Hello,

We want to add a companion robot to our range for children of six and over: a talking two-legged toy in wheeled boots. It chats over 2.4 GHz Wi-Fi, plays music from a phone over Bluetooth, reacts to a hand held before its chest, and blows a little cool mist from its backpack. Its eyes, ears and heart light up in any colour. We plan 50,000 a year.

It has to fit our shelf box: at most 380 mm high, 220 mm wide with the arms down and 160 mm deep, and no more than 1.1 kg with water in it.

On hard floors it should travel at 0.15 m/s or more, with the legs striding as it goes. It must not topple on a surface tilted by 10°. The head turns itself at least 35° each way. The child poses the arms, which should click as they turn, rise sideways to at least 100° from straight down, bend at least 90° at the elbow, and stay where they are put.

Children will twist the head by force, lift the robot by its head, hand or backpack, and press buttons with 50 N. None of that may break it. The backpack should take at least 20 ml of water, and a spill while filling must not reach the battery.

We need two hours of play from one charge, with talk and lights all the time and movement and mist for about a fifth of it. Please use a single 3.7 V lithium cell, the only kind our transport approval covers. It charges from any 5 V USB-C supply. One button must switch off all movement even if the software hangs.

It has to pass EN 71-1, including the 850 mm drops, and EN IEC 62115.

We are an injection-moulding toy factory. Assembly is by hand, with screwdrivers and small bench presses, and our toolroom wants plain two-part moulds unless a side slide is really needed.

Regards

The designer's answer:

**What a child does to it**

At the 1.1 kg limit the robot weighs 10.8 N. Lifted with a jerk of three times its weight, it puts 32 N through a hand, the neck or the backpack. The 50 N thumb and the 850 mm drop load the shells locally. The 10° tilt limits how high the mass may sit, so the two wheel drives go into the boots.

**Legs that stride without motors**

True walking means standing on one foot. With the boots 80 mm apart, the hip must then hold about 10.8 N × 40 mm = 0.43 N m. A small toy drive gives less than a tenth of that, and the joints would need feedback. Stiff legs on wheels are simple but don't stride.

So the boots roll and the legs follow. Each 44 mm thigh swings 15° either way between hip and knee. A thigh on two free hinges would let the body pitch over, so a link 13 mm ahead of it makes a parallelogram. A rocker in the pelvis sends one thigh back as the other goes forward. Driving the boots in turn swings each one 2 × 44 × sin 15° = 23 mm under the body.

The acetal link is 5.4 × 4 mm. If one hand holds a boot and another pushes the top of the head with 10 N, 250 mm above the knee, one link could carry 10 × 250 / 12.6 = 198 N; it buckles near 400 N. Its post on the pelvis is drawn out along that force.

**One drive in each boot**

The body rests lowest at the ends of the stride, so each step begins uphill. That takes 7.3 N × tan 15° = 2 N, or 1 N a foot. With 0.5 N for rolling, a wheel of 11 mm radius needs about 17 mN m.

A 130-size motor gives 0.9 mN m at 8,300 rpm. A crown wheel and three spur stages reduce this 46:1. At an assumed 65 % efficiency the axle gets 27 mN m at 179 rpm, or 0.21 m/s on 22 mm wheels. A worm at 30 % would leave only about 12.5 mN m.

Stalled, the axle sees 0.11 N m, or 20 N at the last gear's teeth. Over a 3.4 mm face, with a form factor near 0.3, that is 40 MPa. Acetal yields near 65 MPa, so it bears short stalls; repeated ones are to be tested. Each foot motor has a resettable fuse, and the controller stops a stalled wheel.

Only the rear wheels have soft TPE tyres. The front rollers are hard acetal and skid sideways, so the robot can turn on the spot.

**A head that may be wrenched**

Gearing the head directly would bring it to each end at full speed. Instead a crank of 8 mm throw, 12.4 mm from the neck axis, works in a slotted lever. The head swings ±40° and slows to nothing at each end. Worm and spur stages give 147:1.

The lever grips the neck post through a greased O-ring, meant to slip at about 0.1 N m, so a twisting hand never loads the gears fully. At 60 % voltage the stalled motor still gives 0.0037 × 147 × 0.3 × 0.6 × 2.56 = 0.25 N m at the head. The next sweep therefore pushes a displaced head against its 42° stop and sets it right. A magnet in the lever and a Hall switch find the middle.

The 22 mm flange of the post sits under a 16.3 mm hole in the torso deck, so lifting by the head pulls on solid shoulders.

**Arms that click and stay**

A 45 g arm held level needs about 0.44 N × 60 mm = 26 mN m. In the shoulder a 3 mm ball drops into sixteen flutes of a 14 mm wheel. The spring presses with 7 N, which gives 7 × tan 49° × 7.9 = 64 mN m. The elbow pin is smaller and holds about 29 mN m, against some 13 for forearm and fist. Sideways lifting is held by two squeezed O-rings, without clicks.

The spread runs from 25° to 115° and the elbow from 0° to 100°. The arm goes all round only when it is spread 45° beyond its rest, because it must pass the ear.

**Water next to a battery**

A piezo disc at the bottom of an open pool would work only upright. A cotton wick on a spring keeps the disc wet when the robot leans. The tank has about 1,400 mm² of inner area and is 18.2 mm wide: 25 ml, or about 24 ml after ribs and wick.

The tank is a closed, welded box outside the torso wall. The disc's leads pass that wall through a blind rubber grommet, and a notch at the backpack's foot drains spills.

**Two hours from one cell**

An 18650 cell of 2,000 mAh fits across the back of the torso. Talk and lights take about 0.3 A. A step-up converter feeds controller, lamps and head at 4.4 V, so they don't dip when motors start. The chest button works a hardware latch that cuts the supply to all drives without software.

Two infrared emitters and one receiver sit behind separate windows, each in its own black room, so light can't leak straight across. The radio module needs classic Bluetooth for music. A 40 mm speaker sits in the back of the head.

**Mouldings for 50,000 a year**

The shells are moulded ABS with a basic wall of 1.6 to 2.7 mm, thicker under raised trim, and split so that each half leaves its mould straight. Openings in the seams are formed where the mould halves meet. Only six pieces need slides: upper arm, backpack, collar, neck post, click wheel and worm.

Windows and light guides are polycarbonate. Most gears, the leg links, the rocker and the neck post and lever are acetal; motor pinion, worm and gear cases are PA6. Wheel axles and link pins are cold-formed from steel wire and knurled for pressing. Silver trim is painted before assembly, with its pegs masked.

**Leads, assembly and service**

The smallest plugs have a 1.25 mm pitch, so they pass the 5.8 mm hip holes and the 11 mm neck bore on their leads. Motor leads run close to the knee and hip pivots.

Gear cases are closed first, then feet, shins and legs; arms are built from the fist up. The front torso shell lies face down and takes board, click springs, neck drive, legs and arms. The back shell, with cell and backpack, closes it with six screws. The head closes over the neck post with five. The same screws open both for service. There are 68 screws in all, which is much handwork.

**Check against the brief**

The sideways clicks, thicker button tabs, screw-hole seals and USB-C resistors asked for below aren't in the model yet, and hold up its release.

- Size: met; about 344 mm high, 200 mm wide and 145 mm deep in full stride.
- Mass: not shown yet. The estimate is 990 g, or 1,014 g with water, only 8 % under the limit of 1,100 g; a complete sample must be weighed.
- Speed: to be tested. Both boots at full speed give 0.21 m/s; in a stride the slower boot must keep half speed, which gives just over 0.15 m/s. Striding needs a tyre friction of about 0.6, so dusty floors are a risk to test.
- 10° tilt: to be tested. The centre of mass is about 146 mm up and 33 mm inside the wheels, which gives nearly 13° with the arms down, but only about 10.5° with both stretched forward.
- Head: met, 40° each way. The clutch torque is to be tested.
- Arms: ranges met, 115° and 100°. Clicks are met at swing and elbow, but missed in the sideways lift. There the upper arm's disc needs flutes and the shoulder a sprung ball; the room for them has to be worked out. Holding is met on paper at the clicks; the O-rings are to be tested. The arms can't hang closer than 25°.
- Lifting, 50 N and drops: in a straight lift the neck's flange sees only 32 / (π × 16 × 1.5) = 0.4 MPa in shear, but bending of the split torso deck and head floor must be worked out. So must the arm's joints for a lift by the hand, and the three screws for one by the backpack. The button's tabs reach 35 MPa under a push near one side, which leaves little to spare in ABS, so these 1.2 mm tabs must be thickened. The switch bottoms at 0.6 mm, before the button's feet land at 0.7 mm; its share of the 50 N is still to be calculated. The button, the neck's 42° stop and the whole robot are to be tested.
- Water: met, about 24 ml, though some 3 ml lies below the wick. Spill protection is to be tested. Before that, the two 2.3 mm screw holes in the torso wall behind the backpack need seals, which the model lacks.
- Two hours: met on paper, and to be tested. With 0.5 A for every motor and 0.35 A for mist, the average is 0.3 + 0.2 × 1.85 = 0.67 A. The cell gives 2.0 / 0.67 = 3.0 h; one of 1,200 mAh would last only 1.8 h. With all motors and mist running without a pause, at 2.15 A, the cell is empty in under an hour.
- Single 3.7 V cell: met. A keyed plug alone guards against reversal; there is no reverse diode.
- USB-C charging: provided at 0.38 A. To work from any supply, the port board needs a 5.1 kΩ pull-down on each CC pin, which isn't specified yet. At 0.75 A the charger chip might run near 120 °C in hot air; the lower current halves its heat, but its temperature must still be measured. The cell takes over five hours to fill.
- Wi-Fi, Bluetooth, lights and hand sensing: provided for; to be tested.
- Off button: met by the latch.
- EN 71-1 and EN IEC 62115: to be tested.
- Plain moulds: met, with six exceptions for slides.
- Hand assembly: met. The tank needs an ultrasonic welder and the leads need soldering, so the tank is bought in welded and leak-tested, and the electrical parts with their leads on, at a higher price. Four ribbed 2 mm pegs hold the port bezel, which would otherwise need glue.

design.py (build123d, millimetres) builds the pieces and their assembly, and ends with product, the parts list, where each made piece names the folder of its shop programs. Its other words: flexible: thin and springy; rolls: how it runs on the floor; cables: drawn only; show: about six seconds of the product at work; along: threaded on before the wire is fixed; yearly: how many are made in a year; spec: the ratings, loads, sizes and flows of such a product. Part 1 of 4:

FILE: design.py
"""NG-F11 companion robot: a talking biped toy on wheeled boots, with a turning head, clicking arms and a mist backpack."""

from bisect import bisect
from functools import cache
from itertools import accumulate
from math import acos, asin, atan2, copysign, cos, degrees, hypot, pi, radians, sin, sqrt, tan

from build123d import *


def slope(angle):
    return tan(radians(angle))


def polar(radius, angle, centre=(0, 0)):
    return centre[0] + radius * cos(radians(angle)), centre[1] + radius * sin(radians(angle))


def flipped(points):
    return [(-x, y) for x, y in points[::-1]]


def symmetric(half):
    """A closed outline from its right half."""
    return half + [p for p in flipped(half) if p[0]]


def oblong(x0, y0, x1, y1):
    return [(x0, y0), (x1, y0), (x1, y1), (x0, y1)]


# Every half shell is drawn lying on its parting plane, rim on z = 0, hollow side down.
# A sculpted body is a list of rows: (y, x0, x1, height, fullness toward x0, fullness toward x1, x of its crest).
# A tip closes it roundly: (y, x0, x1, height, fullness).

# Axes
LEG_X, HIP_Y, HIP_Z = 40, 1.5, 136
THIGH_L, STRIDE = 44, 15  # hip to knee; each thigh leans so many degrees at its stop
KNEE_X, KNEE_Z = -11.5, HIP_Z - THIGH_L * cos(radians(STRIDE))  # in the boot, from the ankle cap
ANKLE_Z = 44
SHOULDER_X, SHOULDER_Z, SHOULDER_TILT = 49.3, 216, 20  # the swing axis rises outward, square to the flank of the torso
UPPER_ARM_L, SPREAD = 32.5, 25
SPREAD_RANGE, ELBOW_RANGE, NECK_RANGE = 90, 100, 40
HEAD_Z = 286.5

# Mouldings and screws
WALL, THIN_WALL, RIB = 2.1, 1.6, 1.3
DRAFT, FACE_DRAFT, LEAST_DRAFT, SHUT_DRAFT = 0.7, 1.5, 0.6, 4  # the last where the halves of a mould shut on each other
PLAY, PRESS, RIB_PRESS = 0.15, 0.08, 0.2  # a side on moulded pivots; on the diameter of knurled axles, and of ribbed pegs
FAR = 70  # beyond every shell
SCREW_D, PILOT_D, CLEAR_D, WELL_D = 2, 1.7, 2.3, 4.4
BOSS_D, WELL_BOSS_D, SPIGOT_H, SEAT_H = 4.4, 7, 1.2, 3
SCREW_L, SHORT_SCREW_L, AXLE_SCREW_D = 8, 6, 2.6
BOARD_T = 1.6
SIDES = (1, -1)

# Foot
FOOT_ROWS = ((2, -71.3, 48.5, 35.2, 3.3, 2.7, -10), (9, -71.4, 49.3, 35.2, 3.3, 2.7, -10), (16, -71.5, 49.7, 35, 3.3, 2.7, -10), (23, -71.2, 49.2, 34.2, 3.3, 2.7, -10), (29.5, -69.6, 47.9, 32.4, 3.3, 2.8, -10),
             (36, -64.2, 45.4, 28.6, 3.4, 3.1, -10), (40, -56.6, 42.4, 24.8, 3.6, 3.6, -10), (42.2, -48.8, 39.8, 20.8, 3.8, 4.2, -10), (43.6, -40, 36.6, 16.8, 4, 5, -10))
SOLE_ROWS = ((1, -65.6, 46.8, 33, 2.9, 2.7, -10), (20, -72.4, 54, 39.4, 3.3, 2.7, -10), (48, -82, 64, 48, 3.3, 2.7, -10))  # flares up to the welt
HEEL_FLAT, SOFT_FLAT = 5.4, 45  # so much of the heel's round is pressed flat; the fullness of the blend
WELT = [(-76, 21.6), (-71.5, 19.2), (-64, 15.3), (-57, 12.2), (-49, 9.4), (-40, 7.7), (-30, 7.2), (-10, 7.2), (20, 7.2), (54, 7.2)]  # it rises in a crease over the toe
WELT_W, WELT_RISE = 2.2, 0.5
FOOT_WALL = 2.7
SOLE_Z, FOOT_STEP = 4, 0.9
FOOT_UPPER = [(-44.6, 51), (-44.8, 43), (-43.6, 37), (-40.8, 31.2), (-36.4, 24.8), (-30, 21.2), (-20, 20.7), (-5, 21), (10, 21.3), (22, 21.5), (31, 22), (36.4, 24.8), (39.4, 30.4), (41.4, 35), (45, 37.4),
              (52, 38.4), (56, 46), (46, 56), (0, 58), (-38, 58)]
TOE_CAP = [(-47.4, 50), (-47.4, 42.6), (-48.8, 38), (-52.8, 32.6), (-56, 25.7), (-57.6, 18), (-58.6, 8), (-66, 0), (-80, 6), (-84, 30), (-74, 52), (-54, 57)]
INSTEP = [(-41, 36), (-41, 44), (-38.4, 49.6), (35, 49.6), (37, 44), (37, 36)]
INSTEP_W = 17.3
FOOT_SCREWS = [(-65, 25), (40.6, 21), (0, 36)]
SHIN_PEGS, SHIN_PEG_D = [(-14, 45.3), (14, 45.3)], 3.6
WHEEL_WINDOW = (12.2, 23.6)
AXLE_RIB_T, AXLE_RIB_Z = 1.2, 24.6  # the ribs that stand on the gear case, and their lower edge
LEG_WIRE_X = -24  # where the motor wires pass the instep

# Shin
SHIN_ROWS = ((22, -42.2, 42, 37, 2.9, 3, -4), (40, -42.3, 42, 34.5, 2.9, 2.9, -4), (55, -42.1, 40.6, 32.2, 2.9, 2.7, -4), (64, -42, 38, 30.4, 2.9, 2.6, -4),
             (72, -41.8, 34.2, 28.6, 2.9, 2.6, -4), (80, -41.4, 30.2, 26.4, 2.9, 2.6, -4), (89, -40.8, 25.7, 23.1, 2.9, 2.6, -4), (98, -40, 21.2, 18.8, 2.9, 2.6, -4))
SADDLE = [(-50, 83), (-38, 85.4), (-31, 82.8), (-23.7, 78.4), (-11.5, 75.4), (-1.4, 77.4), (8.6, 85), (14.5, 92), (20, 95), (30, 94), (48, 90)]
SKIRT = [(-50, 61), (-40, 50.8), (-31.4, 41.6), (-23.3, 30.3), (-15.3, 24), (-3, 21.7), (8.6, 23.4), (20.6, 29.4), (28.5, 38.6), (35.6, 49.6), (41, 57.5), (48, 66)]
SADDLE_R = 2.6
SHIN_PLATE, SHIN_RELIEF = oblong(-55, 55.4, -26.3, 92), 0.7
GILL, GILL_STEP, GILLS = [(18, 71.8), (23, 74.8), (27.3, 79.3), (25, 83), (21.6, 78), (17.4, 73.8)], (2.4, -9.2), 3
SHIN_SCREWS = [(-38.4, 64), (34.4, 60)]
SHIN_FLOOR = [(-50, 49.7), (48, 49.7), (48, 68.8), (41, 60.4), (34, 51.5), (-37.4, 51.5), (-50, 63.8)]  # rests on the instep
SHIN_WALL = 2.4
TONGUE_R, TONGUE_W = 20, 10.5
TONGUE_MOUTH = oblong(KNEE_X - 24, KNEE_Z + 4, KNEE_X + 2.4, KNEE_Z + 24)
ANKLE_CAP_D, ANKLE_FACE_D, ANKLE_DISH_D, ANKLE_FACE = 33.6, 29.4, 22.4, 36.6
ANKLE_SEAT, ANKLE_TILT = 32.8, 7.4
CAP_PEG_D = 6  # hollow pegs of the silver caps

# Thigh, link and pelvis
THIGH_ROWS = ((-54, -15, 9.8, 17.2, 4, 4, -3), (-48.5, -20.5, 11.2, 17.3, 4, 4, -4), (-42, -28, 11.5, 17.4, 4, 4, -6), (-34, -28.6, 11.9, 17.4, 4, 4, -6),
              (-23, -26.6, 13, 17, 4, 4, -5), (-14, -22.3, 13.7, 16.4, 4, 4, -4), (-5, -15.5, 13, 14.6, 4, 4, -2))
THIGH_TIP = (-60.6, -5, 0, 13, 2)
THIGH_WALL = 1.9
BARREL_R, BARREL_OUT, BARREL_IN, BARREL_EDGE = 20.5, 17, 14, 9
LEDGE_Y = -17
SPUR, SPUR_W = [(9, -38.4), (18.8, -32.2), (16.4, -27.6), (11, -23.6), (5, -28)], 12.7
THIGH_PLATE, THIGH_RELIEF = [(-36, -12), (-18, -12), (-18, -38.5), (-36, -38.5)], 0.7
THIGH_PLATE_W, THIGH_BARS, THIGH_BAR_W = 10.8, (-25, -29, -33), 5.5
THIGH_GROOVES = [(-21 - 0.5 * k, -19.5 - 3.1 * k) for k in range(6)]
THIGH_PEGS = [(7, 12), (-21.5, -29)]
KNEE_POST_D, CAP_SOCKET_D, CAP_SOCKET_Z = 7.2, 9.2, 13.5
JOINT_CAP_D, JOINT_CAP_SEAT, JOINT_CAP_H = 20, 16.9, 2.6
LINK_OFFSET, LINK_INSET, LINK_EYE_D, LINK_W, LINK_T = 13, 4, 8.4, 5.4, 4  # it lies ahead of the thigh's axis and inboard of its seam
LINK_PIN_D, LINK_PIN_L, LINK_HEAD_D, LINK_HEAD_H, LINK_PLAY = 4, 13, 6.4, 1.2, 0.1
LINK_PRESS, LINK_SEAT_L = 0.04, 7  # the straight part of a pin's seat
LINK_POST_D, LINK_POST_ARC = 8, (158, 180)  # the post on the pelvis is drawn out round the hip, the way the link pushes
HIP_ROOT_D, HIP_SHOULDER_D, HIP_TIP_D, HIP_HUB_Z = 11, 7.8, 6, 9.5
PELVIS = [(-13.6, -5.4), (12, -5.4), (15, -1.4), (15, 18), (-15, 18), (-15, -4)]
PELVIS_FLANGE = [(-14, -6), (5, -6), (12, -5.4), (17.4, 1.8), (17.4, 20.4), (-17.4, 20.4), (-17.4, -3)]
PELVIS_WEB_Y, PELVIS_WEB_H, PELVIS_MOUTH = 3.9, 10, (6.2, 11.6)  # the web behind the posts, and the way out for the leads
PELVIS_W, PELVIS_PLATE = LEG_X - BARREL_IN - 0.4, 2.2
PELVIS_SCREWS = [(-9.2, 12), (9.2, 12)]
ROCKER_UP, ROCKER_BALL_D, ROCKER_PIN_D = 11, 4.6, 3
ROCKER_T, ROCKER_ROOT, ROCKER_TIP = 2.6, 10, 3.6  # its blade: thickness, and height in the middle and at the balls
ROCKER_REACH = LEG_X - BARREL_IN + THIGH_WALL / 2
HIP_WIRE_R, HIP_WIRE_ANGLE, HIP_WIRE_D = 10.4, 4, 5.8  # passes the motor's plug

# Wheel drive
WHEEL_D, WHEEL_W, TYRE_T, AXLE_D, AXLE_L = 22, 12, 2, 2, 34
HUB_L, TYRE_STRETCH = 7, 0.6
FRONT_AXLE, REAR_AXLE, AXLE_Z = -42.5, 25.5, WHEEL_D / 2
MODULE, SHIFT, BACKLASH = 0.5, 0.4, 0.05
AXLE_SHIFT = -0.1  # the last gear takes the stall torque, so its teeth are left fuller
PINION_TEETH, WHEEL_TEETH, AXLE_TEETH = 9, 24, 22
GEAR_T, PINION_T, PINION_L, GEAR_GAP, GEAR_BORE, GEAR_PIN_L = 2, 3.9, 4.5, 0.5, 2.1, 16
WEB_T = 1.3  # between hub and rim of the axle gear
END_PLAY, PIN_BORE = 0.12, 2.02  # at each end of a gear; the pins slip into blind holes and are shut in
GEAR_Z = 17.8  # height of the motor and the three gear pins
GEAR_PITCH, AXLE_PITCH = MODULE * (PINION_TEETH + WHEEL_TEETH) / 2, MODULE * ((PINION_TEETH + AXLE_TEETH) / 2 + SHIFT + AXLE_SHIFT)
LAST_PIN = REAR_AXLE - sqrt(AXLE_PITCH**2 - (GEAR_Z - AXLE_Z) ** 2)
GEAR_PINS = [LAST_PIN - k * GEAR_PITCH for k in (2, 1, 0)]  # crown wheel, first and second compound gear
CROWN_BACK, CROWN_ROOT, CROWN_TIP, CROWN_R0, CROWN_R1 = -4.3, -3.05, -2, 5.6, 6.8
CROWN_TOOTH = ((0.44, 0.8), (0.34, 1.56))  # width at tip and root, inside and outside
GEAR_LEVELS = [CROWN_TIP + 0.5 + k * (GEAR_T + GEAR_GAP) for k in range(3)]  # undersides of the compound gears and the axle gear
MOTOR_D, MOTOR_FLATS, MOTOR_L, MOTOR_CAP, MOTOR_BOSS_D, MOTOR_SHAFT_L = 20.1, 15.1, 25, 5, 6.1, 9.4  # 130-size can
MOTOR_TAIL_D, MOTOR_TAIL_L, MOTOR_TABS = 10, 2.3, 7.6  # the boss of its end cap, and its terminals from the axis
MOTOR_FACE = GEAR_PINS[0] - 3.8 - MOTOR_SHAFT_L
CASE, CASE_W, CASE_WALL = oblong(-48, 6.2, 35.5, 29.6), 9.6, 1.3
CASE_SCREWS, CASE_PEGS, CASE_PEG_D = [(-43, 24), (31, 24.6)], [(-24, 24), (8, 24)], 3
DRIVE_RATIO = (WHEEL_TEETH / PINION_TEETH) ** 3 * AXLE_TEETH / PINION_TEETH

# Neck drive
NECK_DRIVE_Z, NECK_CASE_H = 198.5, 9.2
WORM_D, WORM_L, WORM_TEETH, CRANK_TEETH = 5, 9, 30, 44
CRANK_X = 12.4
CRANK_THROW, CRANK_PIN_D, CRANK_HUB_D = CRANK_X * sin(radians(NECK_RANGE)), 3.4, 20.2
WORM_WHEEL_AT = polar(MODULE * (PINION_TEETH + CRANK_TEETH) / 2, 241, (CRANK_X, 0))
WORM_Y = WORM_WHEEL_AT[1] + (MODULE * WORM_TEETH + WORM_D) / 2 + 0.05
NECK_MOTOR_FACE = WORM_WHEEL_AT[0] - 8.6
WORM_X = WORM_WHEEL_AT[0] - pi * MODULE / 2
CRANK_LEVEL, CRANK_T, WORM_PIN_RISE = 3.5, 3.8, 2
NECK_CASE = oblong(NECK_MOTOR_FACE - MOTOR_L - PLAY - CASE_WALL, -21.6, 27.4, 13.2)  # the motor's tail and terminals pass its end wall
NECK_CASE_SCREWS, NECK_RIB_X = [(-24.3, -16.8), (22.6, -16.8)], 23.4
CRANK_RANGE, CRANK_STOP, NECK_STOP = 90 + NECK_RANGE, 135, 42  # the crank rocks to and fro on its slow stroke
LEVER_Z, LEVER_T, LEVER_HUB, LEVER_BORE = 216, 3, 5.4, 11
MAGNET_D, MAGNET_H, MAGNET_R, MAGNET_FLOOR, HOME_SENSOR_Z = 4, 3, 20.3, 1.2, 215.3  # it passes the Hall switch when the face looks ahead
CLUTCH_RING, CLUTCH_SQUEEZE = (14, 1.5), 0.3  # O-ring between post and lever
NECK_RATIO = WORM_TEETH * CRANK_TEETH / PINION_TEETH

# Torso: height, half width, depth of the front and of the rear shell, fullness
TORSO = ((162, 46.6, 42.8, 38.5, 2.5), (172, 46.1, 43, 38.5, 2.5), (187.6, 44.6, 42.3, 37, 2.5), (201, 42.2, 40.3, 35.5, 2.5),
         (212, 39, 38.4, 34, 2.5), (222.8, 35.3, 35.8, 32.5, 2.45), (228, 32.6, 33.6, 31.2, 2.4), (233, 28.4, 30.2, 28.4, 2.3))
TORSO_TIP, DECK_Z = (119.8, -2, 2, 2, 2.05), 231.5
TORSO_SCREWS = [(side * x, z) for x, z in ((25.2, 226.6), (38.8, 195), (41, 165.8)) for side in SIDES]
VEST_RELIEF = 0.7
VEST_EDGE = [(22, 230.4), (24, 216), (27, 197), (30.6, 186), (36.6, 173), (43, 164.6), (50, 159.6)]
BACK_VEST_EDGE = [(21, 222), (22, 200), (26, 176), (36, 167.4), (43, 163.6), (50, 159.6)]
STRAPS = ([(17, 230.4), (17, 228.2), (21.3, 228.2), (26.4, 195.6), (29.2, 195.6), (23.8, 230.4)], [(25, 229.4), (30.2, 196.6), (33.8, 197.2), (27.6, 229.4)])
VEST_HEM = 3.2
HIP_SEAM, HIP_SEAM_DEPTH = [(9, 129.2), (17, 131.2), (26.4, 135.6), (32.4, 140.8), (37.4, 147.6), (41.6, 154.4), (45, 157.4), (50, 158)], 0.4
PACK_LIP, PACK_STRAP, PACK_STRAP_RELIEF = 2.2, oblong(13.6, 220, 20.4, 230.4), 3
BIB, BIB_DEPTH = symmetric([(0, 214.6), (7, 215), (10.6, 219.6), (13.6, 234)]), 0.6
BUTTON, BUTTON_Z = symmetric([(0, 216.2), (4.8, 217.2), (7.8, 223.6), (4.4, 228.2)]), 222.5
BUTTON_FACE, BUTTON_TILT, BUTTON_SEAT, BUTTON_TRAVEL = 37.2, 18, 31.3, 0.25
BUTTON_BEVEL, BUTTON_PAD = 0.9, (3, 0.4)  # margin and height of the pad on its face
BUTTON_FEET, BUTTON_STOP = [(side * 8, BUTTON_Z) for side in SIDES], 0.7  # they land on the board, beside its screws
BUTTON_GAP = 0.35  # before the plunger, so that no tolerance holds the switch down
SENSOR_Z, SENSOR_W, SENSOR_H, SENSOR_D, SENSOR_PITCH = 204.8, 39, 14, 7, 10.4
SENSORS = [(k * SENSOR_PITCH, SENSOR_Z) for k in (-1, 0, 1)]  # emitter, receiver, emitter
SENSOR_FLOOR, SENSOR_PEG_D, SENSOR_PEGS = 36, 3, [(side * 17.1, SENSOR_Z) for side in SIDES]
WINDOW_FLANGE_D, WINDOW_FLANGE_T, WINDOW_H = 7.8, 1.1, 3.4
HOOD_W, HOOD_H, HOOD_BORE, EMITTER_ROOM_D, RECEIVER_ROOM = 29.6, 9, 5.4, 6.4, (4.6, 3.3)
HEART = [(0, 149.6), (2.6, 150.6), (10.6, 156.2), (19, 166), (21.1, 174.8), (17.7, 183), (9.7, 186), (4, 184.2), (1.4, 181.8), (0, 181)]
HEART_Z, HEART_R, DISH_D, DISH_FLOOR = 170, 17, 48.6, 36.3
HEART_SWELL = ((1, 0), (0.98, 2.6), (0.91, 5.4), (0.75, 7.8), (0.5, 9.3), (0.15, 9.9))  # size and height of its contours
MOTION_BOARD = symmetric([(20, 147), (20, 157.5), (28, 157.5), (28, 185.5), (20, 185.5), (20, 214), (15, 226.5)])
MOTION_BOARD_FACE, MOTION_BOARD_SCREWS = 26, [(side * x, z) for x, z in ((16, 151), (16, 193), (12, 222)) for side in SIDES]
HEART_BOARD, HEART_PINS = symmetric([(5.6, 154.6), (12, 167), (12, 180)]), (1.4, 166.1)
CELL_D, CELL_L, CELL_Y, CELL_Z = 18.6, 68, 11.5, 171.5  # 18650 with its protection board
CELL_SCREWS = [(0, CELL_Z + side * 13.6) for side in SIDES]
SOCKET_FACE, SOCKET_FLANK = -9.9, ((-10.2, 14.4), (-12.6, 16.8), (-17.6, 22.4))  # the round boss under each shoulder: along the swing axis from the spread axis, and radius
PELVIS_RIB_X = PELVIS_W - PELVIS_PLATE - 0.45

# Neck
POST_D, POST_BORE, POST_FLANGE_D, POST_KEY = 16, 11.6, 22, 3
STOP_R, STOP_X, CLUTCH_Z = 14.4, 12.5, LEVER_Z + LEVER_T + LEVER_HUB / 2 - 0.3
COLLAR_D, COLLAR_H, COLLAR_SINK, COLLAR_PEGS = 57.6, 8.6, 0.6, [(-18, 0), (18, 0)]
BADGE, BADGE_FACE = symmetric([(7.4, -0.4), (11.8, 4.6), (9.6, 8.5)]), 32.2
HEAD_FLOOR = DECK_Z + COLLAR_H + 0.3

# Backpack, drawn on the floor of its pocket in the rear shell
PACK_Y, PACK_TOP, PACK_WALL, PACK_RELIEF = 24, 228, 1.9, 0.9
PACK_ROWS = ((170, -34.2, 34.2, 35.4, 2.6, 2.6, 0), (183, -35, 35, 36, 2.6, 2.6, 0), (195, -34.6, 34.6, 35.6, 2.6, 2.6, 0))
PACK_TIPS = dict(low=(134.6, -3, 3, 2, 2.2), top=(228.4, -11, 11, 7, 1.8))
PACK_PANEL = symmetric([(0, 140), (14, 144), (22.6, 160), (24.4, 190), (22.6, 210), (14.6, 222), (0, 226)])
PACK_BAND = symmetric([(0, 138), (16, 141.6), (27, 154), (31.6, 170), (32.8, 188), (31.4, 204), (25.6, 216), (14, 224), (0, 226.8)])
PACK_VALLEY = symmetric([(0, 150), (11, 156), (17, 172), (17.6, 192), (16.6, 210), (13.6, 226), (0, 232)])
PACK_YOKES = (symmetric([(0, 201), (9, 204), (13.6, 214), (12, 224), (0, 225.4)]), symmetric([(0, 210), (8, 212.4), (11.2, 218.4), (9, 224), (0, 224.8)]))
PACK_GILLS = [(29.6 - 0.006 * (z - 183) ** 2, z) for z in range(162, 210, 7)]
OUTLET, OUTLET_TILT, OUTLET_BOSS_D = (63.2, 166.5), 14, 39
NOZZLE_D, NOZZLE_MOUTH_D, NOZZLE_THROAT_D, NOZZLE_H, NOZZLE_VANES = 28, 18.6, 7, 2.4, 12
FILLER, FILLER_TILT, SPOUT_D, CAP_D = (52.4, 225), 22, 19, 14
PACK_SCREW, PACK_BOSS_H, PACK_INNER_SCREWS, PACK_WIRE_HOLE = (0, 142), 7, [(-17, 213), (17, 213)], (17.8, 186)
PACK_RIB_SPAN, PACK_RIB_H = (148, 210), 11.5  # stiffen the floor that holds the tank on its seal
GATE_POCKETS, GATE_POCKET_DEEP = (oblong(32.4, 180.5, 35.3, 187.5), oblong(-2.5, 172, 2.5, 178)), 0.6  # under the gate scars of backpack and tank
GROMMET_HOLE, GROMMET_D, GROMMET_T, GROMMET_BORE = 6, 9, 1.5, 4
TANK_W, TANK_WALL, TANK_NECK_D, TANK_NECK_L, TANK_BORE = 10.6, 1.5, 10.4, 19, 7
RIDGE_W, RIDGE_H, RIDGE_FLANK, WELD_RELIEF = 0.6, 0.4, 30, 0.3  # the energy director; ribs and bosses stay clear of the weld
PIEZO_D, PIEZO_T, SEAL_D, SEAL_T, SEAL_FRONT, SEAL_SQUEEZE = 16, 0.8, 20, 3.6, -3.6, 0.8
VENT_D, DRAIN_W = 0.6, 4
WICK_D, WICK_L, WICK_SPRING_D, WICK_SPRING_WIRE, WICK_SPRING_L = 7, 15, 6, 0.35, 6

# Shoulder, drawn about the spread axis with x along the swing axis
SHOULDER_ROWS = ((-12, -15.6, 12.2, 15.3, 2.5, 2.5, 0), (-8, -15.1, 12.7, 15.3, 2.5, 2.5, 0), (-4, -14.5, 13.1, 15.2, 2.5, 2.5, 0), (0, -13.6, 13.2, 14.9, 2.5, 2.5, 0))
SHOULDER_TIP = (13, -2, 2, 6.6, 2.1)
SHOULDER_BASE = SOCKET_FACE + 2 * PLAY
CHEEK_PAD = [(-19, -6.6), (-10, -10), (-3, -11.6), (4.4, -10.8), (10.2, -5.8), (12, 1.5), (9, 8.4), (2.2, 11.9), (-4, 13.3), (-11, 14.3), (-19, 10)]
CHEEK_RELIEF, CHEEK_BEVEL = 0.9, 25
EPAULETTE, EPAULETTE_W = [(-8.6, 14), (-8.6, 9), (7.8, 9), (6.2, 15.2), (-1, 16)], 5.9  # the last point lies on its arched top
SLOT_R = 5.6  # rounds the ends of the slot for the arm
DISC_D, DISC_W, STEM_D = 22.4, 7, 12.4
JOURNAL_D, JOURNAL_FLANGE_D, JOURNAL_FLANGE_T = 22.4, 25.2, 1.4  # it runs in the boss of the torso, and its flange lies behind the wall
STUB_D, STUB_END, TANG_W, TANG_T = 11, -16, 6, 3.4  # the stub carries the click wheel
TANG_PIN_X, TANG_PIN_L = -13.9, 8
FRICTION_RING, RING_GAP = (7, 1.5), 1.25  # O-ring and the gap that squeezes it

# Clicks
BALL_D, CLICK_D, CLICK_T, CLICKS = 3, 14, 3.6, 16
CLICK_X = STUB_END - 0.55 - CLICK_T / 2  # clear of the gate marks on the stub
CLICK_AT = polar(CLICK_X, SHOULDER_TILT, (SHOULDER_X, SHOULDER_Z))
CLICK_BALL = CLICK_D / 2 + 0.9
SPRING_D, SPRING_WIRE, SPRING_FITTED, SPRING_FREE, SPRING_COILS = 3, 0.55, 9.5, 10.4, 7  # stiff and short, so that the free spring leaves its ball in the guide
SPRING_SEAT = sqrt((BALL_D / 2) ** 2 - (SPRING_D / 2 - SPRING_WIRE) ** 2)
CLICK_SPRING_END = SPRING_SEAT + SPRING_FITTED

# Elbow, forearm and fist, drawn about the elbow axis
FORK_W, FORK_GAP, CHEEK_D, FORK_COLLAR_D, FORK_COLLAR_Y, BRIDGE_Y = 12.9, 5.75, 16.4, 19.4, 13.2, 8.6
ELBOW_PIN_D, ELBOW_TIP_D, ELBOW_HEX, ELBOW_HEAD_D, ELBOW_HEAD_SEAT = 10, 8.6, 10.2, 13, 10.7
ELBOW_BALL = ELBOW_PIN_D / 2 + 1.2
BALL_LIP_D, BALL_LIP_R, BALL_LIP_L = 2.55, 5.2, 0.7  # the narrow mouth that keeps the ball in the forearm until the pin is in
FOREARM = [(10.4, -8.7), (15.2, -33.4), (16.6, -33.8), (17.3, -35), (17.4, -41.4), (16.4, -42.2)]
FOREARM_SCREWS = [(-7, -27), (7, -27)]
WRIST, WRIST_FLANGE = (8, 6), 2.2
FIST_TOP = FOREARM[-1][1] - 0.25
CUFF_GATE_X = 11.4  # a pocket in the fist lies under the gate scar of the cuff
# The hand, from the knuckles to the wrist: y, half width, height of the back and of the palm with its curled fingers, fullness
FIST = ((-70, 1.6, 0.5, 1.2, 2.6), (-69.8, 5, 1.5, 4.4, 2.7), (-69.3, 9, 2.9, 9, 2.8), (-68.2, 12.6, 4.8, 14, 2.9), (-66.5, 14.8, 6.9, 17.6, 3), (-64, 16.1, 9, 19.7, 3), (-61, 16.8, 10.8, 20.1, 3),
        (-58.6, 17, 11.9, 18.6, 3), (-56.8, 17, 12.5, 15.6, 3), (-55.4, 17, 13, 12, 3), (-53, 16.9, 13.6, 10.8, 3), (-49, 16.4, 14.1, 11.9, 3), (-45, 15.6, 14.2, 13, 2.8), (-41, 14.4, 14, 13.6, 2.6))
FIST_HOLLOW = ((-68.1, 1.6, 0.5, 1.2, 2.6), (-67.9, 5.2, 1.3, 4.6, 2.7), (-67.5, 8.4, 2.2, 8.2, 2.8), (-66.8, 11.2, 3.6, 12.2, 2.9), (-65.4, 13.3, 5.4, 15.9, 3), (-63.6, 14.3, 7.1, 17.8, 3), (-61.6, 14.9, 8.4, 18.2, 3),
               (-60, 15.1, 9.2, 17.4, 3), (-58.6, 15.1, 9.9, 15.2, 3), (-57.4, 15.2, 10.3, 11.8, 3), (-55.8, 15.2, 10.9, 9.6, 3), (-53, 15, 11.7, 9, 3), (-49, 14.5, 12.2, 10, 3),
               (-45, 13.7, 12.3, 11.1, 2.8), (-41, 12.6, 12.2, 11.7, 2.6))
THUMB_ROWS = ((10, -56.4, -43.6, 7, 2.4, 2.4, -50), (15, -55.6, -44.2, 6, 2.4, 2.4, -50), (18.5, -56.4, -45.4, 5.3, 2.3, 2.3, -51), (21, -58, -46.6, 5, 2.2, 2.2, -52.4), (23, -58.8, -48, 4.8, 2.2, 2.2, -53.6))  # along the thumb, which hooks toward the fingers
THUMB_TIP = (27.4, -55.4, -53.4, 0.8, 2.1)
FIST_SCREWS = [(0, -48.6)]
FIST_CAP, FIST_CAP_BOSS = (25.6, 21), (19.6, 16)  # ovals
FIST_CAP_Y, FIST_CAP_SEAT, FIST_CAP_TILT, FIST_CAP_RISE = -54.8, 10.2, 16, (0.3, 0.9)  # rim and boss stand so far proud of the hand
FIST_PEG = (0, FIST_CAP_Y - 1.4)

# Head, drawn about its centre
HEAD_W, HEAD_R = 58, 54.2  # half width, and radius as seen from the side
HEAD_SCREWS = [(0, 46.4), *((side * x, z) for x, z in ((47.5, 17), (34.3, -36)) for side in SIDES)]
EAR = [(56.2, 22.2), (56.8, 21.4), (56.9, 18.7), (58.8, 18.3), (59.3, 17.5), (59.45, 13.4)]  # outward from the head: x, radius
EAR_D, EAR_RING_D, EAR_RING_X, EAR_CAP_D, EAR_CAP_X = 45, 26.5, 61.5, 19, 64
EAR_SLOT, EAR_FLANGE_D, EAR_FIN_R, EAR_FLAT, EAR_PEG_D = (54.5, 57.5), 30, 11.5, 13.6, 15
CROWN_PAD, CROWN_STEPS = (16.4, 34), ((0, 1.2), (2.2, 3))  # half width and length; margin and height of each step
VISOR = [(0, -37.6), (16.6, -36.2), (33.3, -30), (43.3, -19), (47.8, -4.2), (47.3, 8), (42.4, 21.2), (33.3, 32.2), (26.6, 36.8)]
BROW = [(24.4, 37.2), (21.6, 35.6), (14.8, 28.6), (11.4, 27)]
VISOR_SINK, VISOR_BACK, VISOR_RIM = 0.7, 3.7, 22
BROW_INSERT, BROW_SINK, MIC_Z, MIC_SEAT = symmetric([(8.4, 31.4), (12.3, 41)]), 0.5, 36.2, 35
MIC_D, MIC_H = 5.2, 3.2  # in its rubber boot
MASK, MASK_T = symmetric([(0, -5.2), (7, -5.8), (12.4, -13.2), (17.4, -17.8), (27, -17.1), (38.6, -13), (40.7, -5), (40.9, 30)]), 1.05
MASK_TOP, MASK_TOP_R = 22.2, 112
EYE_X, EYE_Z, EYE_D = 18, 1.2, 15.4
FACE_BACK, FACE_RIM, CHIN_D = 6, 12, 48
FACE_SCREWS = [(side * x, z) for x, z in ((22, 41), (25, -39.4)) for side in SIDES]
EYE_BOARD, EYE_BOARD_FACE, EYE_SCREWS = (56, 24), 33, [(0, EYE_Z + side * 8) for side in SIDES]
HORN_ROWS = ((29, 39.6, 48.2, 5.6, 5, 5, 44), (36.5, 37.6, 48.7, 5.6, 5, 5, 44), (42, 40.6, 47.4, 4.7, 5, 5, 44), (48, 42.2, 46.6, 3.5, 5, 5, 44.4), (54, 43, 46, 2.4, 5, 5, 44.5))
HORN_TIP, HORN_ANGLE = (55, 43.7, 45.3, 1.6, 2), 41.4
HORN_NECK, HORN_FLANGE = (2.4, 3), 1.4
GRILLE, GRILLE_SLOT, GRILLE_WAVE = ((19, 17), (12.7, 22), (6.3, 22), (0, 17)), 2.6, 1.2  # height and length of each slot
SPEAKER_D, SPEAKER_H, SPEAKER_RIM, SPEAKER_Z, SPEAKER_SEAT = 40, 5.5, 1.2, 9.5, 39
SPEAKER_SCREWS = [(side * 24.5, SPEAKER_Z) for side in SIDES]
PORT_Z, PORT_W, PORT_H, PORT_FLOOR, PORT_FACE, PORT_LAMP = -18.5, 14, 10, 47.4, 48.6, 3.35
PORT_PEG_D, PORT_PEGS = 2, [(a * 3, PORT_Z + b * 3.6) for a in SIDES for b in SIDES]  # above and below the socket, clear of the lamp
USB_W, USB_H, USB_L = 8.94, 3.26, 10  # USB-C receptacle, upright
PORT_BOARD, PORT_SCREWS = symmetric([(13, -14), (23, -5), (23, 5.5)]), [(side * 11.5, PORT_Z + 1.5) for side in SIDES]
VOICE_BOARD, VOICE_BOARD_BACK = (62, 52), 17.6
VOICE_SCREWS = [(a * 27, b * 22) for a in SIDES for b in SIDES]

# Bought parts
SWITCH_W, SWITCH_H, SWITCH_BODY_H, PLUNGER_D = 6, 5, 3.5, 3.5
DOWEL_D, WASHER_D, WASHER_T = 2, 8, 0.8
PLUG_PITCH, CELL_PIN_HOLE = 2, 1.7
STRIP_PITCH, STRIP_H = 2.54, 2.5  # pin header
# Upright, with the plug in: pitch, length beyond the outer pins, width, height, amperes. The smallest go through hips, neck and grommet on their leads.
PLUG_SERIES = {"Molex PicoBlade": (1.25, 3, 3.2, 5.7, 1.5), "JST PH": (PLUG_PITCH, 3.9, 4.5, 8, 2), "JST VH": (3.96, 3.9, 8.5, 16.5, 10)}
PLUG_KINDS = {"Plug 2": ("Molex PicoBlade", 2), "Plug 3": ("JST PH", 3), "Port plug": ("Molex PicoBlade", 3), "Plug 6": ("Molex PicoBlade", 6), "Cell plug": ("JST VH", 3)}
CELL_WIRE_D, WIRE_D, THIN_WIRE_D, HARNESS_D = 1.6, 1, 0.8, 2.4  # 20, 26 and 30 AWG, and six cores of 28 AWG
# Kind and place of each plug on its board
MOTION_PLUGS = {"cell": ("Cell plug", (13, 181.5)), "harness": ("Plug 6", (0, 211.6)), "left motor": ("Plug 2", (7, 160)), "right motor": ("Plug 2", (-7, 160)), "neck motor": ("Plug 2", (-10, 184.5)), "mist": ("Plug 2", (-18, 178))}
VOICE_PLUGS = {"harness": ("Plug 6", (0, -21)), "port": ("Port plug", (-16, -21)), "speaker": ("Plug 2", (16, -21)), "microphone": ("Plug 2", (-18, 13)), "eyes": ("Plug 3", (17, 13)), "left ear": ("Plug 3", (24, 2)), "right ear": ("Plug 3", (-24, 2))}
EYE_LEADS, PORT_LEADS = (7, 8), (6.5, -10)  # where the leads are soldered in

SUB, BOTH = Mode.SUBTRACT, Mode.INTERSECT
ON_BASE = (Align.CENTER, Align.CENTER, Align.MIN)


def grown(points, by):
    """A closed outline moved outward."""
    ring = [Vector(*p) for p in points]
    turn = copysign(1, sum(a.cross(b).Z for a, b in zip(ring, ring[1:] + ring[:1])))
    normals = [(b - a).normalized().cross(Vector(0, 0, turn)) for a, b in zip(ring, ring[1:] + ring[:1])]
    return [tuple(p + (m + n) * (by / max(1 + m.dot(n), 0.3)))[:2] for p, m, n in zip(ring, normals[-1:] + normals, normals)]


def outline(points, z=0, r=0, smooth=False, halved=False):
    """A closed wire through the points: a polygon, with corners of radius r, or one smooth curve, whole or in two halves."""
    points = [Vector(x, y, z) for x, y in points]
    if smooth:
        curve = Edge.make_spline(points, periodic=True)
        return Wire([curve.trim(0, 0.5), curve.trim(0.5, 1)] if halved else [curve])
    wire = Wire.make_polygon(points)
    return Face(wire).fillet_2d(r, Face(wire).vertices()).outer_wire() if r else wire


def sketch(points, plane=Plane.XZ):
    return plane * Face(outline(points))


def prism(points, z0, z1, draft=DRAFT, **style):
    """The outline at z0, growing by its draft toward z1; a negative draft narrows it."""
    if not draft:
        return Solid.extrude(Face(outline(points, z0, **style)), (0, 0, z1 - z0))
    return Solid.make_loft([outline(points, z0, **style), outline(grown(points, abs(z1 - z0) * slope(draft)), z1, **style)], ruled=True)


def post(d, z0, z1, at=(0, 0), draft=DRAFT):
    """A round post or hole, d across at z0, growing by its draft toward z1."""
    high, foot = abs(z1 - z0), Plane((*at, z0), x_dir=(0, 1, 0), z_dir=(0, 0, z1 - z0))
    return Solid.make_cone(d / 2, d / 2 + high * slope(draft), high, foot) if draft else Solid.make_cylinder(d / 2, high, foot)


def rod(d, start, end):
    way = Vector(end) - Vector(start)
    return Solid.make_cylinder(d / 2, way.length, Plane(start, z_dir=way))


def leaning(opening, top, way):
    """Leans the outer end of an opening in the rim of a shell, so that the core which rises into it shuts on the cavity at an angle."""
    return opening.split(Plane(top, z_dir=Vector(way) + Vector(0, 0, slope(SHUT_DRAFT))), Keep.BOTTOM)


def notch(d, inside, outside):
    """A round opening in the rim of a shell."""
    start, end = Vector(*inside), Vector(*outside)
    way = (end - start).normalized()
    return leaning(rod(d, start, end + way * d), end + Vector(0, 0, d / 2), way)


def curved_slot(points, wide, z0, z1, draft):
    """A round-ended slot or bead along a smooth curve through the points, growing by its draft toward z1."""
    def rim(z, wide):
        path = Edge.make_spline([Vector(x, y, z) for x, y in points])
        banks = [[path @ (k / 12) + (path % (k / 12)).cross(Vector(0, 0, side * wide / 2)) for k in range(13)] for side in SIDES]
        ends = [Edge.make_three_point_arc(banks[0][k], path @ t + path % t * (t - 0.5) * wide, banks[1][k]) for k, t in ((0, 0), (-1, 1))]
        return Wire([*map(Edge.make_spline, banks), *ends])

    return Solid.make_loft([rim(z0, wide), rim(z1, wide + 2 * (z1 - z0) * slope(draft))], ruled=True)


def beyond(points, side, lean=DRAFT):
    """All that lies above (side 1) or below (side -1) a curve; its face leans by the draft."""
    line = [Vector(x, y + 2 * side * slope(lean), -2) for x, y in points]
    edge = Edge.make_spline(line) if len(line) > 2 else Edge.make_line(*line)
    back = [line[-1], line[-1] + Vector(0, side * FAR), line[0] + Vector(0, side * FAR), line[0]]
    return Solid.extrude(Face(Wire([edge, *map(Edge.make_line, back, back[1:])])), (0, -side * FAR * slope(lean), FAR))


def level(y, side):
    return beyond([(-2 * FAR, y), (2 * FAR, y)], side)


def section(y, x0, x1, high, n0, n1, crest, lean, sink, blunt):
    """One rib of a sculpted body: two quarter superellipses that lean in from the parting plane. A blunt one is longer, and softly flattened at x1."""
    fine, lean = [], min(lean * high, 0.4 * min(x1 - crest, crest - x0))
    for k in range(401):
        turn = k * pi / 400
        reach, n = (x1 - crest, n1) if k < 200 else (crest - x0, n0)
        rise = sin(turn) ** (2 / n) if 0 < k < 400 else 0
        out = abs(cos(turn)) ** (2 / n)
        if blunt and k < 200:
            out *= 1 + blunt / reach
            out /= (1 + out**SOFT_FLAT) ** (1 / SOFT_FLAT)
        fine.append(Vector(crest + (reach - lean * rise) * copysign(out, cos(turn)), y, (high + sink) * rise - sink))
    bends = [0, *((b - a).get_angle(c - b) for a, b, c in zip(fine, fine[1:], fine[2:]))]
    length = [(b - a).length for a, b in zip(fine, fine[1:])]
    run = [0, *accumulate(step / sum(length) + bend / 400 for step, bend in zip(length, bends))]
    spots = [(bisect(run, s := run[-1] * k / 18) - 1, s) for k in range(1, 18)]
    points = [fine[0], *(fine[i] + (fine[i + 1] - fine[i]) * ((s - run[i]) / (run[i + 1] - run[i])) for i, s in spots), fine[-1]]
    ways = [Vector(-lean, 0, way * high).normalized() * (a - b).length for way, a, b in ((1, *points[:2]), (-1, *points[-2:]))]
    return Wire([Edge.make_spline(points, ways, parameters=list(range(19)), scale=False), Edge.make_line(fine[-1], fine[0])])

def laid(rows, wall=0, low=None, top=None, count=26):
    """The rows moved in by a wall, closed by their tips and evenly spaced."""
    def moved(k, i, way):
        a, b = rows[max(k - 1, 0)], rows[min(k + 1, len(rows) - 1)]
        at_tip = (k == 0 and low) or (k == len(rows) - 1 and top)
        return rows[k][i] + way * wall * (1 if at_tip else hypot(1, (b[i] - a[i]) / (b[0] - a[0])))

    def closing(row, tip, way):
        *end, n = tip
        end[0] -= way * wall
        turns = [radians(a) for a in range(10, 91, 8)]
        return [(row[0] + (end[0] - row[0]) * sin(t) ** (2 / n), *(e + (r - e) * abs(cos(t)) ** (2 / n) for r, e in zip(row[1:4], end[1:])), *row[4:]) for t in turns]

    flat = [(r[0], moved(k, 1, 1), moved(k, 2, -1), moved(k, 3, -1), *r[4:]) for k, r in enumerate(rows)]
    flat = (closing(flat[0], low, -1)[::-1] if low else []) + flat + (closing(flat[-1], top, 1) if top else [])
    steps = [hypot(b[0] - a[0], max(abs(v - u) for u, v in zip(a[1:4], b[1:4]))) for a, b in zip(flat, flat[1:])]
    rates = [[(v - u) / h for u, v in zip(a, b)] for a, b, h in zip(flat, flat[1:], steps)]
    slopes = [rates[0], *([2 * p * q / (p + q) if p * q > 0 else 0 for p, q in zip(a, b)] for a, b in zip(rates, rates[1:])), rates[-1]]
    out = []
    for i in range(count):
        s, k = i * sum(steps) / (count - 1), 0
        while k < len(steps) - 1 and s > steps[k]:
            s, k = s - steps[k], k + 1
        t, h = s / steps[k], steps[k]
        out.append([(1 + 2 * t) * (1 - t) ** 2 * a + t * (1 - t) ** 2 * h * p + t * t * (3 - 2 * t) * b + t * t * (t - 1) * h * q for a, b, p, q in zip(flat[k], flat[k + 1], slopes[k], slopes[k + 1])])
    return out


@cache
def hull(rows, wall=0, low=None, top=None, sink=0, blunt=0):
    """Half of a sculpted body. A wall moves its surface in (out, if negative); sink lets it run on below the parting plane."""
    return Solid.make_loft([section(*row, slope(FACE_DRAFT), sink, blunt) for row in laid(rows, wall, low, top)])


def bosses(places, wells, base=0):
    """Screw bosses: the wide ones take the heads, the slim ones the threads."""
    return [post(WELL_BOSS_D if wells else BOSS_D, base, FAR, at) for at in places]


def tie(at, angle, wells):
    """Joins a boss fully to the wall that lies at that angle from it."""
    r = (WELL_BOSS_D if wells else BOSS_D) / 2 - 0.1
    return prism([polar(a, angle, polar(b, angle + 90, at)) for a, b in oblong(0, -r, 10, r)], 0, FAR / 2)


def corner_bosses(places, wells, middle):
    """In a small box the wide bosses fill the corners, so that the mould needs no thin fins."""
    if not wells:
        return bosses(places, wells)
    r, outward = WELL_BOSS_D / 2, lambda at: [copysign(WELL_BOSS_D / 2, a - m) for a, m in zip(at, middle)]
    return [prism(oblong(x - u, y - v, x + 3 * u, y + 3 * v), 0, FAR / 2, r=r - 0.2) for x, y in places for u, v in [outward((x, y))]]


def screw_wells(places, base=0):
    """Socket for the other half's spigot, clearance hole and well for the head."""
    return [cut for at in places for cut in (post(BOSS_D + 2 * PLAY, base + SPIGOT_H, base - 1, at), post(CLEAR_D, base, base + FAR / 2, at, 1), post(WELL_D, base + SEAT_H, FAR, at, LEAST_DRAFT))]


def pilots(places, mouth, depth=SCREW_L):
    """Pilot holes with a lead-in; a negative depth bores downward."""
    return [cut for at in places for cut in (post(PILOT_D, mouth, mouth + depth, at, -LEAST_DRAFT), post(CLEAR_D, mouth, mouth + copysign(0.5, depth), at, -40))]


def screw_together(places, wells, depth=SCREW_L):
    """Finishes the bosses of the half shell that is being built: wells in one half, spigots with pilots in the other."""
    if wells:
        return screw_wells(places), []
    return pilots(places, -SPIGOT_H, depth), [post(BOSS_D, 0, -SPIGOT_H, at, -4) for at in places]


def peg(d, z0, z1, at=(0, 0), draft=0):
    """A peg from z0 to z1 with a lead-in chamfer."""
    pin = post(d, z0, z1, at, -draft)
    return pin.chamfer(0.3, None, pin.edges().filter_by(GeomType.CIRCLE).sort_by(Axis.Z, reverse=z1 > z0)[:1])


def ribbed_peg(d, z0, z1, at=(0, 0)):
    """A straight-knurled peg for a hole of d: the crests are crushed and take up the tolerances, so the boss doesn't crack."""
    count = 2 * round(d + 3)
    star = [polar(d / 2 + (-0.3 if k % 2 else 0.3), 180 * k / count, at) for k in range(2 * count)]
    return peg(d + RIB_PRESS, z0, z1, at) & prism(star, z0, z1, 0)


def mirrored(shape, about=Plane.XY):
    with BuildPart() as other_hand:
        add(shape.mirror(about))
    return other_hand.part


def shoe(wall=0, sink=0, rows=FOOT_ROWS):
    return hull(rows, wall, sink=sink, blunt=HEEL_FLAT)


def welt_line(by=0):
    return [(x, y + by) for x, y in WELT]


@cache
def foot_skin():
    with BuildPart() as welt:
        add(shoe(-WELT_RISE))
        add([beyond(welt_line(side * WELT_W / 2), side) for side in SIDES], mode=SUB)
    with BuildPart() as skin:
        add(shoe())
        add([prism(FOOT_UPPER, -1, FAR, smooth=True), prism(TOE_CAP, -0.5, FAR / 2, smooth=True) & beyond(welt_line(WELT_W / 6), 1)], mode=SUB)
        add(shoe(FOOT_STEP))
        add(shoe(0, 1, SOLE_ROWS), mode=BOTH)
        add(welt.part)
        add(level(SOLE_Z, -1), mode=SUB)
        block = prism(INSTEP, 0, INSTEP_W, -DRAFT)
        add(block.chamfer(1.4, None, block.edges().group_by(Axis.Z)[-1]))
    return skin.part


def instep_hole():
    return notch(6, (LEG_WIRE_X, INSTEP[2][1] - 4), (LEG_WIRE_X, INSTEP[2][1] + 3))


def foot_notches():
    half, wide = WHEEL_WINDOW
    windows = [prism(oblong(x - half, SOLE_Z - 2.6, x + half, SOLE_Z + 2 * WALL), -2, wide, -SHUT_DRAFT) for x in (FRONT_AXLE, REAR_AXLE)]
    return [*windows, instep_hole()]


@cache
def foot_half(wells):
    with BuildPart() as saddles:  # over each axle they lead the weight from the instep straight into the gear case
        add([prism(oblong(x - AXLE_RIB_T / 2, AXLE_RIB_Z, x + AXLE_RIB_T / 2, FAR), 0, FAR * 0.6, LEAST_DRAFT) for x in (FRONT_AXLE, REAR_AXLE)])
        add(prism(oblong(-FAR, 0, FAR, CASE[2][1] + 0.02), -1, CASE_W + 0.1, -DRAFT), mode=SUB)
    with BuildPart() as room:
        add(shoe(FOOT_WALL + 0.1, 2, SOLE_ROWS))
        add(level(SOLE_Z + THIN_WALL, -1), mode=SUB)
        fillet(max((e for e in room.edges() if e.center().Y < WELT[-1][1]), key=lambda e: e.center().Z), THIN_WALL / 2)
        add(shoe(FOOT_WALL, 1).translate((0, -FOOT_STEP, 0)), mode=BOTH)
        add(prism(grown(INSTEP, -WALL), -1, INSTEP_W - WALL, -DRAFT))
        add(bosses(FOOT_SCREWS, wells) + [tie(FOOT_SCREWS[0], 150, wells)], mode=SUB)
        add([saddles.part, *(post(CASE_PEG_D + 2.4, CASE_W + 0.1, FAR, at) for at in CASE_PEGS)], mode=SUB)  # the posts locate the drive
    holes, spigots = screw_together(FOOT_SCREWS, wells, 11)
    with BuildPart() as foot:
        add(foot_skin())
        add(room.part, mode=SUB)
        add(spigots)
        add(holes + foot_notches(), mode=SUB)
        add([post(CASE_PEG_D + 0.2, CASE_W, 29, at, -DRAFT) for at in CASE_PEGS], mode=SUB)
        add([post(SHIN_PEG_D + 0.15, INSTEP_W - WALL - 0.5, INSTEP_W + 1, at, 0) for at in SHIN_PEGS], mode=SUB)
    return foot.part


def make_left_foot_outer():
    return foot_half(False)


def make_left_foot_inner():
    return mirrored(foot_half(True))


def make_right_foot_outer():
    return mirrored(foot_half(False))


def make_right_foot_inner():
    return foot_half(True)


def ankle_seat():
    return Plane((0, ANKLE_Z, ANKLE_SEAT), x_dir=(1, 0, 0), z_dir=(0, sin(radians(ANKLE_TILT)), cos(radians(ANKLE_TILT))))


@cache
def shin_skin():
    knee = (KNEE_X, KNEE_Z)
    with BuildPart() as relief:
        add(prism(SHIN_PLATE, -1, FAR, -DRAFT, r=9))
        add([prism([(x + k * GILL_STEP[0], y + k * GILL_STEP[1]) for x, y in GILL], 10, FAR / 2, 0, smooth=True) for k in range(GILLS)])
        add(hull(SHIN_ROWS, -SHIN_RELIEF), mode=BOTH)
        add(beyond([(x, y - SADDLE_R - 0.6) for x, y in SADDLE], 1), mode=SUB)
    with BuildPart() as skin:
        add(hull(SHIN_ROWS))
        add(beyond(SADDLE, 1, FACE_DRAFT), mode=SUB)
        fillet(max((e for e in skin.edges() if e.center().Y > SADDLE[4][1] - 3), key=lambda e: e.center().Z), SADDLE_R)
        add(relief.part)
        tongue = post(2 * TONGUE_R, 0, TONGUE_W, knee, -DRAFT)
        add(tongue.chamfer(1.5, None, tongue.edges().group_by(Axis.Z)[-1]))
        add(prism(oblong(KNEE_X - 14.5, KNEE_Z - 21, KNEE_X + 14.5, KNEE_Z - 9), 0, TONGUE_W, -DRAFT))
        add(ankle_seat() * post(ANKLE_CAP_D + 0.6, 0, 5, draft=20), mode=SUB)
    return skin.part


def shin_notches():
    return [prism(TONGUE_MOUTH, -2, TONGUE_W - THIN_WALL - 0.2, -SHUT_DRAFT)]


def under_skirt():
    return beyond(SKIRT, -1, SHUT_DRAFT + 1)


def link_pin_seat(at, mouth, way):
    """The hole for the knurl of a link pin, with its lead-in; only its end has draft."""
    d, straight, end = LINK_PIN_D - LINK_PRESS, mouth + way * LINK_SEAT_L, mouth + way * (LINK_PIN_L - LINK_T + 0.4)
    return [post(d, mouth, straight, at, 0), post(d, straight, end, at, -LEAST_DRAFT), post(LINK_PIN_D + 0.5, mouth, mouth + way * 0.5, at, -40)]


@cache
def shin_half(wells):
    knee, link = (KNEE_X, KNEE_Z), (KNEE_X - LINK_OFFSET, KNEE_Z)
    # The link's lower pin is pressed into the outer half, and its head runs in a socket of the inner one
    seat, r = LINK_T / 2 + PLAY + (LINK_INSET if wells else -LINK_INSET), LINK_POST_D / 2 + (0.4 if wells else 0)
    with BuildPart() as hollow:  # of the tongue
        add(post(2 * (TONGUE_R - WALL), -1, TONGUE_W - THIN_WALL, knee, -DRAFT))
        add(prism(oblong(KNEE_X - 12.4, KNEE_Z - 25, KNEE_X + 12.4, KNEE_Z - 9), -1, TONGUE_W - THIN_WALL, -DRAFT))
        fillet(hollow.edges().group_by(Axis.Z)[-1], WALL / 2)
    with BuildPart() as room:
        add(hull(SHIN_ROWS, SHIN_WALL, sink=1))
        add(beyond(grown([*SADDLE, (48, 0), (-50, 0)], -WALL)[:-2], 1, FACE_DRAFT), mode=SUB)
        fillet(max((e for e in room.edges() if e.center().Y > SADDLE[4][1] - 5), key=lambda e: e.center().Z), SHIN_WALL / 2)
        add(hollow.part)
        add([*bosses(SHIN_SCREWS, wells), prism(SHIN_FLOOR, 0, FAR / 2, LEAST_DRAFT)], mode=SUB)
        add([post(SHIN_PEG_D + 1, INSTEP_W + 0.1, FAR, at) for at in SHIN_PEGS], mode=SUB)
        add(post(CAP_PEG_D + 2.8, ANKLE_SEAT - 4.6, FAR, (0, ANKLE_Z)), mode=SUB)
        add([post(2 * r, max(seat, 0), FAR, link), prism(oblong(link[0] - 8, KNEE_Z - r + 1, link[0], KNEE_Z + r - 1), max(seat, 0), FAR / 2)], mode=SUB)
    holes, spigots = screw_together(SHIN_SCREWS, wells, 10)
    with BuildPart() as shin:
        add(shin_skin())
        add(room.part, mode=SUB)
        add(under_skirt(), mode=SUB)
        add(spigots + [peg(SHIN_PEG_D, INSTEP_W + 0.1, INSTEP_W - WALL, at) for at in SHIN_PEGS])
        add([*holes, *shin_notches(), instep_hole()], mode=SUB)
        add([post(KNEE_POST_D + 3 * PLAY, 5, TONGUE_W + 1, knee, 0), post(CAP_PEG_D, ANKLE_SEAT - 5, FAR, (0, ANKLE_Z), 0)], mode=SUB)
        if wells:
            add(post(LINK_HEAD_D + LINK_PLAY, seat, seat + LINK_HEAD_H + 0.3, link, 0), mode=SUB)
        else:
            add(post(2 * r, 0, seat, link, -DRAFT))
            add(link_pin_seat(link, seat, 1), mode=SUB)
    return shin.part


def make_left_shin_outer():
    return shin_half(False)


def make_left_shin_inner():
    return mirrored(shin_half(True))


def make_right_shin_outer():
    return mirrored(shin_half(False))


def make_right_shin_inner():
    return shin_half(True)


def make_ankle_cap():
    """Silver hub; its skirt is cut aslant to lie on the shin."""
    rim, face, dish, low = ANKLE_CAP_D / 2, ANKLE_FACE_D / 2, ANKLE_DISH_D / 2, ANKLE_FACE - 6.5
    with BuildPart() as cap:
        with BuildSketch(Plane.XZ):
            with BuildLine():
                Polyline((dish, ANKLE_FACE - 1), (dish + 0.4, ANKLE_FACE), (face, ANKLE_FACE), (rim + 0.1, low), (0, low), (0, ANKLE_FACE + 0.2))
                TangentArc((0, ANKLE_FACE + 0.2), (dish, ANKLE_FACE - 1), tangent=(1, 0))
            make_face()
        revolve(axis=Axis.Z)
        add(post(ANKLE_FACE_D - 2, ANKLE_FACE - 2.1, low - 1, draft=18), mode=SUB)
        split(bisect_by=Plane(Pos(0, -ANKLE_Z) * ankle_seat().location), keep=Keep.TOP)
        add([post(CAP_PEG_D + 0.8, ANKLE_FACE - 2, ANKLE_SEAT + 0.6, draft=-2), ribbed_peg(CAP_PEG_D, ANKLE_SEAT + 0.6, ANKLE_SEAT - 4)])
        add(post(CAP_PEG_D - 3.2, ANKLE_FACE - 2.1, ANKLE_SEAT - 5), mode=SUB)
    return cap.part


def thigh_hull(wall=0, sink=0):
    return hull(THIGH_ROWS, wall, low=THIGH_TIP, sink=sink)


def barrel(inner, wall=0):
    """The drum about the hip: round outside, flat toward the pelvis."""
    drum = post(2 * (BARREL_R - wall), -bool(wall), (BARREL_IN if inner else BARREL_OUT) - wall, draft=-DRAFT)
    return drum.fillet(1 if inner else BARREL_EDGE - wall, drum.edges().group_by(Axis.Z)[-1])


def arc_bar(radius, start, end, d, z0, z1, draft=0):
    """A round-ended bar or slot about the hip, d wide at z0 and growing by its draft toward z1."""
    def rim(z, r):
        banks = [[polar(radius + side * r, angle) for angle in (start, (start + end) / 2, end)] for side in SIDES]
        caps = [(banks[0][k], polar(r, angle + turn, polar(radius, angle)), banks[1][k]) for k, angle, turn in ((0, start, -90), (-1, end, 90))]
        return Wire([Edge.make_three_point_arc(*((*at, z) for at in arc)) for arc in banks + caps])

    if not draft:
        return Solid.extrude(Face(rim(z0, d / 2)), (0, 0, z1 - z0))
    return Solid.make_loft([rim(z0, d / 2), rim(z1, d / 2 + abs(z1 - z0) * slope(draft))], ruled=True)


def arc_slot(radius, start, end, d, z0, z1):
    """The room that such a bar sweeps in the thigh over the whole stride."""
    return arc_bar(radius, start - STRIDE, end + STRIDE, d, z0, z1)


def thigh_notches():
    return [post(2 * TONGUE_R + 2.4, -2, TONGUE_W + 2 * PLAY, (0, -THIGH_L), -SHUT_DRAFT)]


def cap_socket(at=(0, 0)):
    return post(CAP_SOCKET_D - 0.06, CAP_SOCKET_Z, FAR, at, LEAST_DRAFT)
